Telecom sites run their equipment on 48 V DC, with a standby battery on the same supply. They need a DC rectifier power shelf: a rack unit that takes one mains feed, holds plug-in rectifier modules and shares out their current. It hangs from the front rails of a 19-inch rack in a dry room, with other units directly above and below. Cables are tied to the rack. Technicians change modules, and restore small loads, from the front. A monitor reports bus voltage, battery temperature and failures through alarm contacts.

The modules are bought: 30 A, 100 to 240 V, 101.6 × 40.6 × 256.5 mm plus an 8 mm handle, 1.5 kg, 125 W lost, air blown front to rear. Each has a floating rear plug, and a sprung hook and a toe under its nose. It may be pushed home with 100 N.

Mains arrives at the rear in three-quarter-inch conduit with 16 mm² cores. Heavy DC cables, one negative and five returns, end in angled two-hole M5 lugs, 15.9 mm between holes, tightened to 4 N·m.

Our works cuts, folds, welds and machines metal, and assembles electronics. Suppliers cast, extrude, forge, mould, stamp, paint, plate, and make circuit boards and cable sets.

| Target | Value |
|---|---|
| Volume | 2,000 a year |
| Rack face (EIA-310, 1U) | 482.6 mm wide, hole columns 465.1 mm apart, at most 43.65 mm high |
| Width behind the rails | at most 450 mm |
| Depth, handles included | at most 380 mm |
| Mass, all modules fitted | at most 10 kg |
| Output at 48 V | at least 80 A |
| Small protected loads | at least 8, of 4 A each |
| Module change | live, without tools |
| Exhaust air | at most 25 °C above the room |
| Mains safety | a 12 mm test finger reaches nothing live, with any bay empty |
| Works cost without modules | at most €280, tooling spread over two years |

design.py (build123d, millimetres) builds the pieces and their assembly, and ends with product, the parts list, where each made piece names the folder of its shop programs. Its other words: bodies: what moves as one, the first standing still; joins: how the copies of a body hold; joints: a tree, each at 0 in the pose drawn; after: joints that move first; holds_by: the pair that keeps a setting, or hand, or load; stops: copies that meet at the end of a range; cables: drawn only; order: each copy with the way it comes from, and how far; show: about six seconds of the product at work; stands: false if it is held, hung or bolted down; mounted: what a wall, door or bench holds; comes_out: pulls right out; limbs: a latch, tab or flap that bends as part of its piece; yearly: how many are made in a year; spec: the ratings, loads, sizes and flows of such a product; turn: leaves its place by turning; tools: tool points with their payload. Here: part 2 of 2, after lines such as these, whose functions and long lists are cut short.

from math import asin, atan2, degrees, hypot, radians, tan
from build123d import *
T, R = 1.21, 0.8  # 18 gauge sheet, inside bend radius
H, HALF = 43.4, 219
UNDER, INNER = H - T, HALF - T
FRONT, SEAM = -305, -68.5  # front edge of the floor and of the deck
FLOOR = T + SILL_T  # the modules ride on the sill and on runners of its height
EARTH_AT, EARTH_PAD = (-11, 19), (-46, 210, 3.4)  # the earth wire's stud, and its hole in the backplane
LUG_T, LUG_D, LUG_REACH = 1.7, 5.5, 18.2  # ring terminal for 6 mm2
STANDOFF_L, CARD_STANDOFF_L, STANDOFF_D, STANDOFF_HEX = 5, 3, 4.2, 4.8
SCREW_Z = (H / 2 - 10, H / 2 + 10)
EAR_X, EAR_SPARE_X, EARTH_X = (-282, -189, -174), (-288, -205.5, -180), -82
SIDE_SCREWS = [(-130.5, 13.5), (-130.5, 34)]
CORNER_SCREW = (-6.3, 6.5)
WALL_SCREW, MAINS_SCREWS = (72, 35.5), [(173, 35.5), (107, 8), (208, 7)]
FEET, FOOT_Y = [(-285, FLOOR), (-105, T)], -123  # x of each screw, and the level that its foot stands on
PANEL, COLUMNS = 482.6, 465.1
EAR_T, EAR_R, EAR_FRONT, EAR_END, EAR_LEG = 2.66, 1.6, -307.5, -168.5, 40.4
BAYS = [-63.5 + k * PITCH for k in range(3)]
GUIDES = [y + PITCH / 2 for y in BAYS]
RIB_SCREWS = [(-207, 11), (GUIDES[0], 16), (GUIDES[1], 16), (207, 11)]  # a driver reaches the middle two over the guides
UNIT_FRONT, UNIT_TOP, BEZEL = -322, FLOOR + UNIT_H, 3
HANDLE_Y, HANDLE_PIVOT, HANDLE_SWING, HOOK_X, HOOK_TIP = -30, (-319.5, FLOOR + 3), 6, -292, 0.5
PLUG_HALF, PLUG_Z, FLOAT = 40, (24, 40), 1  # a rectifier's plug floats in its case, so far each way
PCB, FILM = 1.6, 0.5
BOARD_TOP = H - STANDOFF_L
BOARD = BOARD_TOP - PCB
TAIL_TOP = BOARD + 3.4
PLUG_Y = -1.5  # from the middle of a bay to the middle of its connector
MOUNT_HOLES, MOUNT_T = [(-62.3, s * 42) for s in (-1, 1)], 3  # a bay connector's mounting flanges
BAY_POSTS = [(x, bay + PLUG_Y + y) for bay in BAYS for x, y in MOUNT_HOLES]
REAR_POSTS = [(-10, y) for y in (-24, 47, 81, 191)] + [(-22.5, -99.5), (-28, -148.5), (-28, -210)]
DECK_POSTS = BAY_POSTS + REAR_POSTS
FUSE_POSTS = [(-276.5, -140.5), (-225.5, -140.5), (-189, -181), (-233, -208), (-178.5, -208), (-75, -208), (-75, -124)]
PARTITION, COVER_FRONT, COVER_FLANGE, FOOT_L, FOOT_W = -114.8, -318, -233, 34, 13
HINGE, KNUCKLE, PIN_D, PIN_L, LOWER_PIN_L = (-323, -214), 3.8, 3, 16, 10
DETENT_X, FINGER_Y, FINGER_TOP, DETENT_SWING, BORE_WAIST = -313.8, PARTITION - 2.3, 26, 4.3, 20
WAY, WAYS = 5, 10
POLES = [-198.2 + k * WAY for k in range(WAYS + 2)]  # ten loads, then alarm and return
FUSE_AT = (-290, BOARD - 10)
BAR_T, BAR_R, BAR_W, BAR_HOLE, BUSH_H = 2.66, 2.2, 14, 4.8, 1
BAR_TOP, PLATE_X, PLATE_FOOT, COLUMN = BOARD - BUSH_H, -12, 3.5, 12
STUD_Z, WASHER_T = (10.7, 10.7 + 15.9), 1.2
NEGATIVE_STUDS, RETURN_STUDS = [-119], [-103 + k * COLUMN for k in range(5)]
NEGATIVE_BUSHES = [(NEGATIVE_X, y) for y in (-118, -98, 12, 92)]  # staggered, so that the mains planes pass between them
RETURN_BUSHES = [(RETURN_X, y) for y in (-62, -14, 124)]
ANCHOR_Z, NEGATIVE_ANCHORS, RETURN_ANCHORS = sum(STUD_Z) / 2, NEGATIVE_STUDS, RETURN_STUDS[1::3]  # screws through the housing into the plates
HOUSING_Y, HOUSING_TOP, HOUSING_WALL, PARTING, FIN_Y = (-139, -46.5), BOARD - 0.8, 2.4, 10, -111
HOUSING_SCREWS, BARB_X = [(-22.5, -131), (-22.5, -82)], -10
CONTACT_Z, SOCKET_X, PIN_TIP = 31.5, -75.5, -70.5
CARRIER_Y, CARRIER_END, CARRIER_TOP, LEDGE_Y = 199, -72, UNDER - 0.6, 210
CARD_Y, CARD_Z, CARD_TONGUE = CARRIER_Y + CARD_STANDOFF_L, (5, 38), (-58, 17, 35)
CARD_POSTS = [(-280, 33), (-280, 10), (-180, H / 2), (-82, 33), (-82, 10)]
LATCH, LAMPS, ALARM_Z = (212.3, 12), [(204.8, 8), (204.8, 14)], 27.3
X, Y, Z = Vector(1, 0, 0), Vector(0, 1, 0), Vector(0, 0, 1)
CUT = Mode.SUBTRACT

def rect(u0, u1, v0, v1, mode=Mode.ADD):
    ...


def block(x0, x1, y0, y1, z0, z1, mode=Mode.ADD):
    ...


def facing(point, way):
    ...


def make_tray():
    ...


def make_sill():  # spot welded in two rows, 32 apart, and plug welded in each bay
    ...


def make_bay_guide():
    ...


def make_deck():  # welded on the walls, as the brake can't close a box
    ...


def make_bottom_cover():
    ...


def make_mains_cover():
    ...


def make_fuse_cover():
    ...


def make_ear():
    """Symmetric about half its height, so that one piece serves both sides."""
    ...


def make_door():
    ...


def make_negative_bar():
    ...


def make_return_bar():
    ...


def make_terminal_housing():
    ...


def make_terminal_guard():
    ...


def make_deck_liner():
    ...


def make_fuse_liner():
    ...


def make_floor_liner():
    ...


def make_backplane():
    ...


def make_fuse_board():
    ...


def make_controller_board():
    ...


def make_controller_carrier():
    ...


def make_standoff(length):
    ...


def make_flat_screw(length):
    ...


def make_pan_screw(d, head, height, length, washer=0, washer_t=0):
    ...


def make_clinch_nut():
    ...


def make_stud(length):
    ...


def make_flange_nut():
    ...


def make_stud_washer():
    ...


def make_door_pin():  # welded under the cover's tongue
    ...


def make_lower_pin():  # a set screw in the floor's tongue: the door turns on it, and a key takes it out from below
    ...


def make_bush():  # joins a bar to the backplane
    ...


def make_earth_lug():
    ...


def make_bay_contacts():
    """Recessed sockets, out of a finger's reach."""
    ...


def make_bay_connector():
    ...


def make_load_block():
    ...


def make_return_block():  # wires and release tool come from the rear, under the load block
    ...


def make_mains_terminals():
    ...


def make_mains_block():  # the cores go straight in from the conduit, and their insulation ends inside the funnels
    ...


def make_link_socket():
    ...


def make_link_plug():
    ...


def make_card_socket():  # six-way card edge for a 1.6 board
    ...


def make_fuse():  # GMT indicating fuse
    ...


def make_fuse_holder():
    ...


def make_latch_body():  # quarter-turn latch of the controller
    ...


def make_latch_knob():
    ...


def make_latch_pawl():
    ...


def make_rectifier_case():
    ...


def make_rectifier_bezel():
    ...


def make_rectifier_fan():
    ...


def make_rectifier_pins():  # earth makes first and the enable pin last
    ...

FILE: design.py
def make_rectifier_plug():
    face, (low, high) = SEAM - 0.3, PLUG_Z
    with BuildPart() as plug:
        block(-86, face, PLUG_Y - PLUG_HALF, PLUG_Y + PLUG_HALF, low, high)
        block(SEAM - 3, SEAM - 1, PLUG_Y - PLUG_HALF - 4, PLUG_Y + PLUG_HALF + 4, low, high)  # its flange slides on the case's rear wall
        block(-79.5, face, PLUG_Y - 30.7, PLUG_Y + 30.7, 25.3, 38.7, CUT)
        block(-79.5, face, PLUG_Y - 38.7, PLUG_Y + 38.7, 35.8, 38.7, CUT)
        with Locations(*[facing((face, PLUG_Y + side * 34.3, CONTACT_Z), X) for side in (-1, 1)]):
            CounterSinkHole(2.3, 3.1, 15, 90)
        add(make_rectifier_pins(), mode=CUT)
    return plug.part


def make_rectifier_handle():  # pulling the paddle lifts the hook out of the sill
    front, low = UNIT_FRONT - BEZEL - 8, FLOOR + 1
    with BuildPart() as handle:
        with BuildSketch(Plane.XZ.offset(-HANDLE_Y)):
            rect(front, HOOK_X + 5, low + 0.5, low + 3)
            Polygon((HOOK_X, low + 1), (HOOK_X, HOOK_TIP), (HOOK_X + 1, HOOK_TIP), (HOOK_X + 5, low), (HOOK_X + 5, low + 1), align=None)
            rect(HOOK_X - 6, HOOK_X - 2, low, low + 1)
            with Locations(HANDLE_PIVOT):
                Circle(HANDLE_PIVOT[1] - low)
        extrude(amount=5, both=True)
        block(front, front + 2.5, HANDLE_Y - 10, HANDLE_Y + 10, low + 0.5, 25)
    return handle.part


if __name__ == "__main__":
    flat_screw, board_screw, standoff, stud, flange_nut = make_flat_screw(6), make_pan_screw(3, 5.6, 2.4, 5, 7, 0.5), make_standoff(STANDOFF_L), make_stud(14), make_flange_nut()
    cover_screw, bar_screw, long_screw, housing_screw = make_pan_screw(3, 5.6, 2.4, 5), make_pan_screw(4, 8, 3.1, 8, 9, 1), make_flat_screw(8), make_flat_screw(8)
    guide, ear, clinch_nut, bush, fuse, washer = make_bay_guide(), make_ear(), make_clinch_nut(), make_bush(), make_fuse(), make_stud_washer()
    connector, contacts, connector_screw, card_standoff = make_bay_connector(), make_bay_contacts(), make_pan_screw(3, 5.6, 2.4, 8, 7, 0.5), make_standoff(CARD_STANDOFF_L)
    case, bezel, fan, plug, pins, handle = make_rectifier_case(), make_rectifier_bezel(), make_rectifier_fan(), make_rectifier_plug(), make_rectifier_pins(), make_rectifier_handle()
    fitted = [Pos(0, y, 0) for y in BAYS[::2]]
    hung = Location((0, 0, BOARD_TOP), (180, 0, 0))
    studs = [(y, z) for y in NEGATIVE_STUDS + RETURN_STUDS for z in STUD_Z]
    earth = lambda y: Plane((EARTH_AT[0], y, EARTH_AT[1]), x_dir=-X, z_dir=-Y).location
    latch = Plane((FRONT - T, *LATCH), x_dir=-Z, z_dir=-X).location
    assembly = Compound(children=[
        Location() * make_tray(),  # Tray-1
        Location() * make_sill(),  # Sill-1
        *[Pos(0, y, 0) * guide for y in GUIDES],  # Bay guide
        Location() * make_deck(),  # Deck-1
        Location() * make_bottom_cover(),  # Bottom cover-1
        Location() * make_mains_cover(),  # Mains cover-1
        Location() * make_fuse_cover(),  # Fuse cover-1
        *[Location((0, 0, H / 2), (turn, 0, 0)) * ear for turn in (0, 180)],  # Ear
        Location() * make_door(),  # Door-1
        Pos(*HINGE, UNDER) * make_door_pin(),  # Door pin-1
        Pos(*HINGE) * make_lower_pin(),  # Lower pin-1
        Location() * make_deck_liner(),  # Deck liner-1
        Location() * make_fuse_liner(),  # Fuse liner-1
        Location() * make_floor_liner(),  # Floor liner-1
        hung * make_backplane(),  # Backplane-1
        hung * make_fuse_board(),  # Fuse board-1
        Location() * make_negative_bar(),  # Negative bar-1
        Location() * make_return_bar(),  # Return bar-1
        Location() * make_terminal_housing(),  # Terminal housing-1
        Location() * make_terminal_guard(),  # Terminal guard-1
        Location() * make_controller_carrier(),  # Controller carrier-1
        Location((0, CARD_Y, 0), (-90, 0, 0)) * make_controller_board(),  # Controller board-1
        latch * make_latch_body(),  # Latch body-1
        latch * make_latch_knob(),  # Latch knob-1
        latch * make_latch_pawl(),  # Latch pawl-1
        *[facing((*p, H), -Z) * standoff for p in DECK_POSTS + FUSE_POSTS],  # Standoff
        *[facing((x, CARRIER_Y, z), Y) * card_standoff for x, z in CARD_POSTS],  # Card standoff
        *[facing((*p, BOARD - MOUNT_T), -Z) * connector_screw for p in BAY_POSTS],  # Connector screw
        *[facing((*p, BOARD), -Z) * board_screw for p in REAR_POSTS + FUSE_POSTS],  # Board screw
        *[facing((x, CARD_Y + PCB, z), Y) * board_screw for x, z in CARD_POSTS],  # Board screw
        *[facing((PLATE_X - BAR_T - HOUSING_WALL + 0.06, y, ANCHOR_Z), -X) * board_screw for y in NEGATIVE_ANCHORS + RETURN_ANCHORS],  # Board screw
        *[facing((x, -HALF - EAR_T, z), -Y) * long_screw for x in EAR_X[1:] for z in SCREW_Z],  # Long screw
        *[facing((EAR_X[0], -HALF - EAR_T, z), -Y) * flat_screw for z in SCREW_Z],  # Flat screw
        *[facing((x, HALF + EAR_T, z), Y) * flat_screw for x in EAR_X for z in SCREW_Z],  # Flat screw
        *[facing((x, -HALF, z), -Y) * flat_screw for x, z in SIDE_SCREWS],  # Flat screw
        *[facing((x, FOOT_Y), -Z) * flat_screw for x, z in FEET],  # Flat screw
        *[facing((CORNER_SCREW[0], side * HALF, CORNER_SCREW[1]), side * Y) * flat_screw for side in (-1, 1)],  # Flat screw
        *[facing((SEAM + R, *p), -X) * flat_screw for p in RIB_SCREWS],  # Flat screw
        *[facing((CORNER_SCREW[0], side * (INNER - T), CORNER_SCREW[1]), -side * Y) * clinch_nut for side in (-1, 1)],  # Clinch nut
        *[facing((0, *p), X) * cover_screw for p in [WALL_SCREW] + MAINS_SCREWS],  # Cover screw
        *[facing(p, -Z) * housing_screw for p in HOUSING_SCREWS],  # Housing screw
        *[Pos(*p, BOARD) * bush for p in NEGATIVE_BUSHES + RETURN_BUSHES],  # Bar bush
        *[facing((*p, BAR_TOP - BAR_T), -Z) * bar_screw for p in NEGATIVE_BUSHES + RETURN_BUSHES],  # Bar screw
        *[facing((PLATE_X - BAR_T, *p), X) * stud for p in studs],  # Stud
        *[facing((PLATE_X, *p), X) * washer for p in studs],  # Stud washer
        *[facing((PLATE_X + WASHER_T, *p), X) * flange_nut for p in studs],  # Flange nut
        earth(HALF) * make_stud(10),  # Earth stud-1
        earth(INNER) * make_earth_lug(),  # Earth lug-1
        earth(INNER - LUG_T) * flange_nut,  # Flange nut-13
        *[Pos(0, y + PLUG_Y, 0) * connector for y in BAYS],  # Bay connector
        *[Pos(0, y + PLUG_Y, 0) * contacts for y in BAYS],  # Bay contacts
        Location() * make_load_block(),  # Load block-1
        Location() * make_return_block(),  # Return block-1
        Location() * make_mains_block(),  # Mains block-1
        Location() * make_mains_terminals(),  # Mains terminals-1
        Location() * make_link_socket(),  # Link socket-1
        Location() * make_link_plug(),  # Link plug-1
        Location() * make_card_socket(),  # Card socket-1
        Location() * make_fuse_holder(),  # Fuse holder-1
        *[Pos(FUSE_AT[0], y, FUSE_AT[1]) * fuse for y in POLES[:WAYS]],  # Fuse
        *[bay * case for bay in fitted],  # Rectifier case
        *[bay * bezel for bay in fitted],  # Rectifier bezel
        *[bay * fan for bay in fitted],  # Rectifier fan
        *[bay * plug for bay in fitted],  # Rectifier plug
        *[bay * pins for bay in fitted],  # Rectifier pins
        *[bay * handle for bay in fitted],  # Rectifier handle
    ])


def made(material, finish, *names):
    return {name: {"folder": name.lower().replace(" ", "_"), "material": material, "finish": finish} for name in names}


def bought(what, material, finish, grams, thread=None):
    """thread: male, diameter, pitch, and from and to along z."""
    entry = {"bought": what, "material": material, "finish": finish, "grams": grams}
    if thread:
        male, d, pitch, z0, z1 = thread
        entry["threads"] = [{"male": male, "d": d, "pitch": pitch, "from": [0, 0, z0], "to": [0, 0, z1]}]
    return entry


def copies(name, first, last=None):
    return [f"{name}-{k}" for k in range(first, (last or first) + 1)]

def put(names, way, travel):
    return {"put": [names] if isinstance(names, str) else names, "from": list(way), "travel": travel}


def joined(names, to, how):
    return [[name, to, how] for name in names]


def rectifier(k):
    return [f"Rectifier {part}-{k}" for part in ("case", "bezel", "fan", "plug", "pins")]

RECTIFIER = "hot-swap rectifier module 48 V 30 A, 100 to 240 V in, fused in both poles, with floating plug, sprung latch handle and fan 40 x 28 12 V 8 W 24 CFM 450 Pa"
CONNECTOR = "blind-mate power connector, right angle, with mounting flanges, 3 x 20 A mains, 2 x 40 A DC, 6 signal"
LINK = "board-to-board power connector, right angle, 2 x 12 at 5.0 mm, 10 A a contact"
MAINS_BLOCK = "pcb terminal block, push-in, front entry, finger-safe, 3 poles, 10 mm, 16 mm2, 600 V 66 A"
QUARTER_TURN = "quarter-turn pawl latch with detent, self-clinching, knurled shank"
SOLDERED = ["Load block-1", "Return block-1", "Link socket-1", "Card socket-1"] + copies("Bar bush", 1, 7)
ear_tip = (EAR_FRONT - HINGE[0], -PANEL / 2 - HINGE[1])
DOOR_OPEN = round(270 + degrees(atan2(ear_tip[1], ear_tip[0]) - asin(KNUCKLE / hypot(*ear_tip))), 1)  # until its face meets the ear's edge

product = {
    "name": "1U rack DC power shelf",
    "yearly": 2000,
    "pieces": {
        **made("steel DC01", "nickel", "Tray", "Sill", "Bay guide", "Deck", "Bottom cover", "Mains cover", "Fuse cover", "Ear", "Controller carrier"),
        **made("PC-ABS V0", "#8d97a6 plastic", "Door"),
        **made("PBT-GF30 V0", "#30343f plastic", "Terminal housing"),
        **made("PC V0", "clear", "Terminal guard"),
        **made("PC V0", "#343947 plastic", "Deck liner", "Fuse liner"),
        **made("PC V0", "black plastic", "Floor liner"),
        **made("copper", "tin", "Negative bar", "Return bar"),
        **made("FR4", "green plastic", "Backplane", "Fuse board", "Controller board"),
        "Standoff": bought("self-clinching standoff M3 x 5, through thread, steel", "zinc steel", "zinc steel", 0.3, (False, 3, 0.5, STANDOFF_L, 0)),
        "Card standoff": bought("self-clinching standoff M3 x 3, through thread, steel", "zinc steel", "zinc steel", 0.2, (False, 3, 0.5, CARD_STANDOFF_L, 0)),
        "Connector screw": bought("pan head screw M3 x 8 with captive wave washer", "zinc steel", "zinc steel", 0.8, (True, 3, 0.5, 0, -7.5)),
        "Board screw": bought("pan head screw M3 x 5 with captive wave washer", "zinc steel", "zinc steel", 0.7, (True, 3, 0.5, 0, -4.5)),
        "Cover screw": {"bought": "ISO7045 M3x5"},
        "Bar screw": bought("pan head screw M4 x 8 with captive conical washer", "zinc steel", "zinc steel", 2.2, (True, 4, 0.7, 0, -7)),
        "Flat screw": bought("countersunk screw M3 x 6, undercut head, cross recess", "zinc steel", "zinc steel", 0.4, (True, 3, 0.5, -0.9, -6)),
        "Long screw": bought("countersunk screw M3 x 8, undercut head, cross recess", "zinc steel", "zinc steel", 0.5, (True, 3, 0.5, -0.9, -8)),
        "Housing screw": bought("thread-forming screw for plastics 3 x 8, countersunk, cross recess", "zinc steel", "zinc steel", 0.5, (True, 3, -1.1, -0.9, -8)),
        "Clinch nut": {"bought": "CLINCH M3"},
        "Stud": {"bought": "STUD M5x14"},
        "Stud washer": bought("conical spring washer 5.3 x 11 x 1.2, DIN 6796, yellow zinc", "zinc steel", "#b9b08a paint", 0.7),
        "Earth stud": {"bought": "STUD M5x10"},
        "Flange nut": bought("serrated flange nut M5, class 8, zinc plated, DIN 6923", "steel, class 8", "#b9b08a paint", 2.1, (False, 5, 0.8, 0, 5)),
        "Earth lug": bought("bare ring terminal 6 mm2, M5", "copper, tinned", "tin", 2.2),
        "Door pin": bought("weld pin 3 x 16, ISO 13918 UT, steel", "mild steel", "nickel", 0.9),
        "Lower pin": bought("set screw M3 x 10, ISO 4026, stainless, with locking patch", "stainless steel", "stainless steel", 0.4, (True, 3, 0.5, 0, LOWER_PIN_L)),
        "Bar bush": bought("solder-in threaded power terminal M4, 50 A", "brass, tinned", "tin", 0.9, (False, 4, 0.7, -BUSH_H, TAIL_TOP - BOARD)),
        "Latch body": bought(QUARTER_TURN, "stainless steel", "stainless steel", 0.9),
        "Latch knob": bought(QUARTER_TURN, "stainless steel", "stainless steel", 2.6),
        "Latch pawl": bought(QUARTER_TURN, "stainless steel", "stainless steel", 0.2),
        "Bay connector": bought(CONNECTOR, "PBT-GF30 V0", "#22252e plastic", 25),
        "Bay contacts": bought(CONNECTOR, "copper, gold plated", "gold", 10),
        "Load block": bought("pcb terminal block, front entry, 10 poles, 5.0 mm, 2.5 mm2, 24 A", "PA66 V0", "#6fbf86 plastic", 36),
        "Return block": bought("pcb terminal block, push-in, entry at 25 degrees, 10 poles, 5.0 mm, 2.5 mm2, 24 A", "PA66 V0", "#6fbf86 plastic", 24),
        "Mains block": bought(MAINS_BLOCK, "PA66 V0", "black plastic", 18),
        "Mains terminals": bought(MAINS_BLOCK, "copper, tinned", "tin", 20),
        "Link socket": bought(LINK + ", socket", "PA66 V0", "black plastic", 14),
        "Link plug": bought(LINK + ", plug", "PA66 V0", "black plastic", 16),
        "Card socket": bought("card-edge socket, 6 ways, 2.54 mm, upright slot, two board locks", "PBT V0", "black plastic", 5),
        "Fuse holder": bought("GMT fuse holder, 10 ways, right angle, with alarm rail", "PBT V0", "black plastic", 30),
        "Fuse": bought("GMT indicating fuse 5 A 60 V DC", "PBT V0", "#d8d2c4 plastic", 2),
        "Rectifier case": bought(RECTIFIER, "steel, nickel plated", "nickel", 1380),
        "Rectifier bezel": bought(RECTIFIER, "PC-ABS V0", "#55595e plastic", 12),
        "Rectifier plug": bought(RECTIFIER, "PBT-GF30 V0", "black plastic", 25),
        "Rectifier pins": bought(RECTIFIER, "copper, gold plated", "gold", 6),
        "Rectifier handle": bought(RECTIFIER, "zinc", "#55595e paint", 15),
        "Rectifier fan": bought(RECTIFIER, "PBT V0", "black plastic", 50),
    },
    "bodies": {
        "shelf": ["Tray-1"],
        "door": ["Door-1"],
        "controller": ["Controller carrier-1", "Controller board-1", "Latch body-1"] + copies("Card standoff", 1, 5) + copies("Board screw", 15, 19),
        "latch": ["Latch knob-1", "Latch pawl-1"],
        **{f"rectifier {k}": rectifier(k) for k in (1, 2)},
        **{f"handle {k}": [f"Rectifier handle-{k}"] for k in (1, 2)},
    },
    "joins": [
        *joined(copies("Bay guide", 1, 3) + ["Sill-1", "Deck-1"], "Tray-1", "weld"),
        ["Door pin-1", "Fuse cover-1", "weld"],
        *joined(copies("Standoff", 1, 13), "Deck-1", "press"),
        *joined(copies("Standoff", 14, 20), "Fuse cover-1", "press"),
        *joined(copies("Card standoff", 1, 5) + ["Latch body-1"], "Controller carrier-1", "press"),
        *joined(copies("Clinch nut", 1, 2), "Bottom cover-1", "press"),
        *joined(copies("Stud", 1, 2), "Negative bar-1", "press"),
        *joined(copies("Stud", 3, 12), "Return bar-1", "press"),
        ["Earth stud-1", "Tray-1", "press"],
        ["Deck liner-1", "Deck-1", "glue"], ["Fuse liner-1", "Fuse cover-1", "glue"], ["Floor liner-1", "Bottom cover-1", "glue"],
        *joined(SOLDERED + ["Mains terminals-1"] + copies("Bay contacts", 1, 3), "Backplane-1", "solder"),
        *joined(["Link plug-1", "Fuse holder-1"], "Fuse board-1", "solder"),
        *joined(copies("Fuse", 1, WAYS), "Fuse holder-1", "press"),  # spring contacts hold them, and they pull out forward
        ["Terminal guard-1", "Terminal housing-1", "snap"],
    ],
    "joints": [
        # the detent's ramp pushes it aside as the door moves, and holds only the shut door; open, it swings free
        {"name": "door", "type": "hinge", "on": "shelf", "moves": "door", "at": [*HINGE, H / 2], "axis": [0, 0, 1], "range": [0, DOOR_OPEN], "after": {"detent": DETENT_SWING}, "holds_by": ["Door-1", "Fuse cover-1"]},
        {"name": "controller", "type": "slide", "on": "shelf", "moves": "controller", "at": [FRONT, CARRIER_Y, H / 2], "axis": [-1, 0, 0], "range": [0, 255], "comes_out": True, "after": {"latch": 90}},
        {"name": "latch", "type": "hinge", "on": "controller", "moves": "latch", "at": [FRONT, *LATCH], "axis": [-1, 0, 0], "range": [0, 90], "holds_by": ["Latch knob-1", "Latch body-1"]},  # open, the pawl points away from the wall
        *[joint for k, y in enumerate(BAYS[::2], 1) for joint in (
            {"name": f"rectifier {k}", "type": "slide", "on": "shelf", "moves": f"rectifier {k}", "at": [FRONT, y, H / 2], "axis": [-1, 0, 0], "range": [0, 245], "comes_out": True, "after": {f"handle {k}": HANDLE_SWING}},
            {"name": f"handle {k}", "type": "hinge", "on": f"rectifier {k}", "moves": f"handle {k}", "at": [HANDLE_PIVOT[0], y + HANDLE_Y, HANDLE_PIVOT[1]], "axis": [0, -1, 0], "range": [0, HANDLE_SWING],
             "holds_by": [f"Rectifier handle-{k}", f"Rectifier case-{k}"]})],  # a spring in the unit keeps the hook down
    ],
    "limbs": [{"name": "detent", "of": "Door-1", "box": [[COVER_FRONT, FINGER_Y - 2.8, 0], [DETENT_X + 4, PARTITION, FINGER_TOP]], "at": [DETENT_X, FINGER_Y - 1, FINGER_TOP], "axis": [-1, 0, 0], "range": [0, DETENT_SWING]}],
    "stops": [
        {"joint": "door", "at": 0, "between": ["Door-1", "Fuse cover-1"]},
        {"joint": "door", "at": DOOR_OPEN, "between": ["Door-1", "Ear-1"]},
        {"joint": "controller", "at": 0, "between": ["Controller carrier-1", "Tray-1"]},
        *[{"joint": f"rectifier {k}", "at": 0, "between": [f"Rectifier case-{k}", "Deck-1"]} for k in (1, 2)],
    ],
    "cables": [{"d": 4.8, "finish": "#8fb520 plastic", "through": [  # earth, 6 mm2, from the stud to the backplane, where it is soldered
        ["shelf", [EARTH_AT[0] - LUG_REACH, INNER - LUG_D / 2, EARTH_AT[1]], [-1, 0, 0]], ["shelf", [*EARTH_PAD[:2], BOARD], [0, 0, 1]]]}],
    "order": [
        {"put": ["Tray-1"]},
        {"put": ["Sill-1"], "path": [[3, 0, 0], [0, 0, 50]]},
        put(copies("Bay guide", 1, 3), Z, 10),
        put("Deck-1", Z, 15),
        put(copies("Standoff", 1, 13), Z, 7),
        put("Earth stud-1", Y, 12),
        put("Deck liner-1", -Z, 45),
        {"group": "negative", "steps": [{"put": ["Negative bar-1"]}, put(copies("Stud", 1, 2), -X, 17)]},
        {"group": "return", "steps": [{"put": ["Return bar-1"]}, put(copies("Stud", 3, 12), -X, 17)]},
        {"group": "backplane", "steps": [
            {"put": ["Backplane-1"]},
            put(SOLDERED, -Z, 5), put(["Mains block-1", "Mains terminals-1"], -Z, 5),
            *[put([f"Bay connector-{k}", f"Bay contacts-{k}"], -Z, 5) for k in (1, 2, 3)],
            put("@negative", -Z, 35), put("@return", -Z, 35), put(copies("Bar screw", 1, 7), -Z, 10),
            put("Terminal housing-1", -Z, 40), put(copies("Board screw", 20, 22), -X, 8)]},
        {"put": ["@backplane"], "path": [[0, 0, -10.5], [18, 0, 0], [0, 0, -35]]},
        put(copies("Connector screw", 1, 6) + copies("Board screw", 1, 7), -Z, 45),
        {"put": ["Earth lug-1"], "turn": {"at": [EARTH_AT[0], INNER, EARTH_AT[1]], "axis": [0, -1, 0], "angle": 70}, "path": [[0, -9.5, 0], [0, 0, -25]]}, put("Flange nut-13", -Y, 10),
        {"group": "bottom", "steps": [
            {"put": ["Bottom cover-1"]}, put("Clinch nut-1", Y, 4), put("Clinch nut-2", -Y, 4), put("Floor liner-1", Z, 15)]},
        put("@bottom", -Z, 50),
        put("Flat screw-13", -Y, 8), put("Flat screw-14", Y, 8), put(copies("Flat screw", 15, 18), -X, 8), put("Cover screw-1", X, 8),
        put(copies("Housing screw", 1, 2), -Z, 10),
        {"group": "fuses", "steps": [{"put": ["Fuse board-1"]}, put(["Link plug-1", "Fuse holder-1"], -Z, 5), put(copies("Fuse", 1, WAYS), -X, 13)]},
        {"group": "fuse section", "steps": [
            {"put": ["Fuse cover-1"]}, put("Door pin-1", -Z, 45), put(copies("Standoff", 14, 20), Z, 7), {"put": ["Fuse liner-1"], "path": [[0, 0, -5], [220, 0, 0]]},
            {"put": ["Door-1"], "path": [[0, 0, -PIN_L], [-50, 0, 0]]}, put("@fuses", -Z, 45), put(copies("Board screw", 8, 14), -Z, 8)]},
        {"put": ["@fuse section"], "path": [[-12, 0, 0], [0, 0, 50]]},
        put(copies("Flat screw", 9, 10), -Y, 8), put(copies("Flat screw", 11, 12), -Z, 8), put("Lower pin-1", -Z, 12),
        put("Ear-1", -Y, 10), put(copies("Flat screw", 1, 2) + copies("Long screw", 1, 4), -Y, 10),
        put("Ear-2", Y, 10), put(copies("Flat screw", 3, 8), Y, 8),
        *[put(copies(name, k, 12)[::4], X, 15) for name in ("Stud washer", "Flange nut") for k in (1, 2, 3, 4)],
        put("Terminal guard-1", X, 20),
        put("Mains cover-1", X, 10), put(copies("Cover screw", 2, 4), X, 8),
        {"group": "controller", "steps": [
            {"put": ["Controller carrier-1"]}, put(copies("Card standoff", 1, 5), -Y, 5), put("Latch body-1", -X, 8),
            {"put": ["Controller board-1"], "path": [[8, 0, 0], [0, 20, 0]]}, put(copies("Board screw", 15, 19), Y, 8)]},
        put("@controller", -X, 255), put("Latch knob-1", -X, 10), {"put": ["Latch pawl-1"], "path": [[3, 0, 0], [0, 3, 0], [0, 0, 40]]},
        *[step for k in (1, 2) for step in (put(rectifier(k), -X, 245), {"put": [f"Rectifier handle-{k}"], "path": [[0, 0, 3.5], [-45, 0, 0]]})],
    ],
    "show": [
        {"light": True, "seconds": 0.5},
        {"move": {"detent": DETENT_SWING}, "seconds": 0.1},
        {"move": {"door": 100}, "seconds": 1},
        {"move": {"handle 1": HANDLE_SWING}, "seconds": 0.4},
        {"move": {"rectifier 1": 170}, "seconds": 1.4},
        {"move": {"rectifier 1": 0}, "seconds": 1.4},
        {"move": {"handle 1": 0}, "seconds": 0.3},
        {"move": {"door": 0}, "seconds": 1},
        {"move": {"detent": 0}, "seconds": 0.1},
    ],
    "mounted": ["Ear-1", "Ear-2"],
    "stands": False,
    "spec": {
        "size": [None, PANEL, H],
        "mates": [["Ear-1", "rack 19 1U"]],
        "swap": {"pull": [-1, 0, 0], "grip": "Rectifier handle-1", "release": "handle 1", "tools": False},
        "air": {"in": [-1, 0, 0], "watts": 375, "rise": 20},  # all three bays filled; each rectifier has one fan
        "amps": {"Negative bar-1": 90, "Return bar-1": 90},
        "volts": 240, "watts": 4900,  # all three bays filled; the mains feed and the battery have their breakers outside the shelf
        "live": {f"Bay contacts-{k}": 240 for k in (1, 2, 3)} | {"Mains terminals-1": 240},  # only line and neutral among them
        "floats": {f"Rectifier plug-{k}": FLOAT for k in (1, 2)},
        "loads": [{"joint": "door", "newtons": 30}],
    },
}
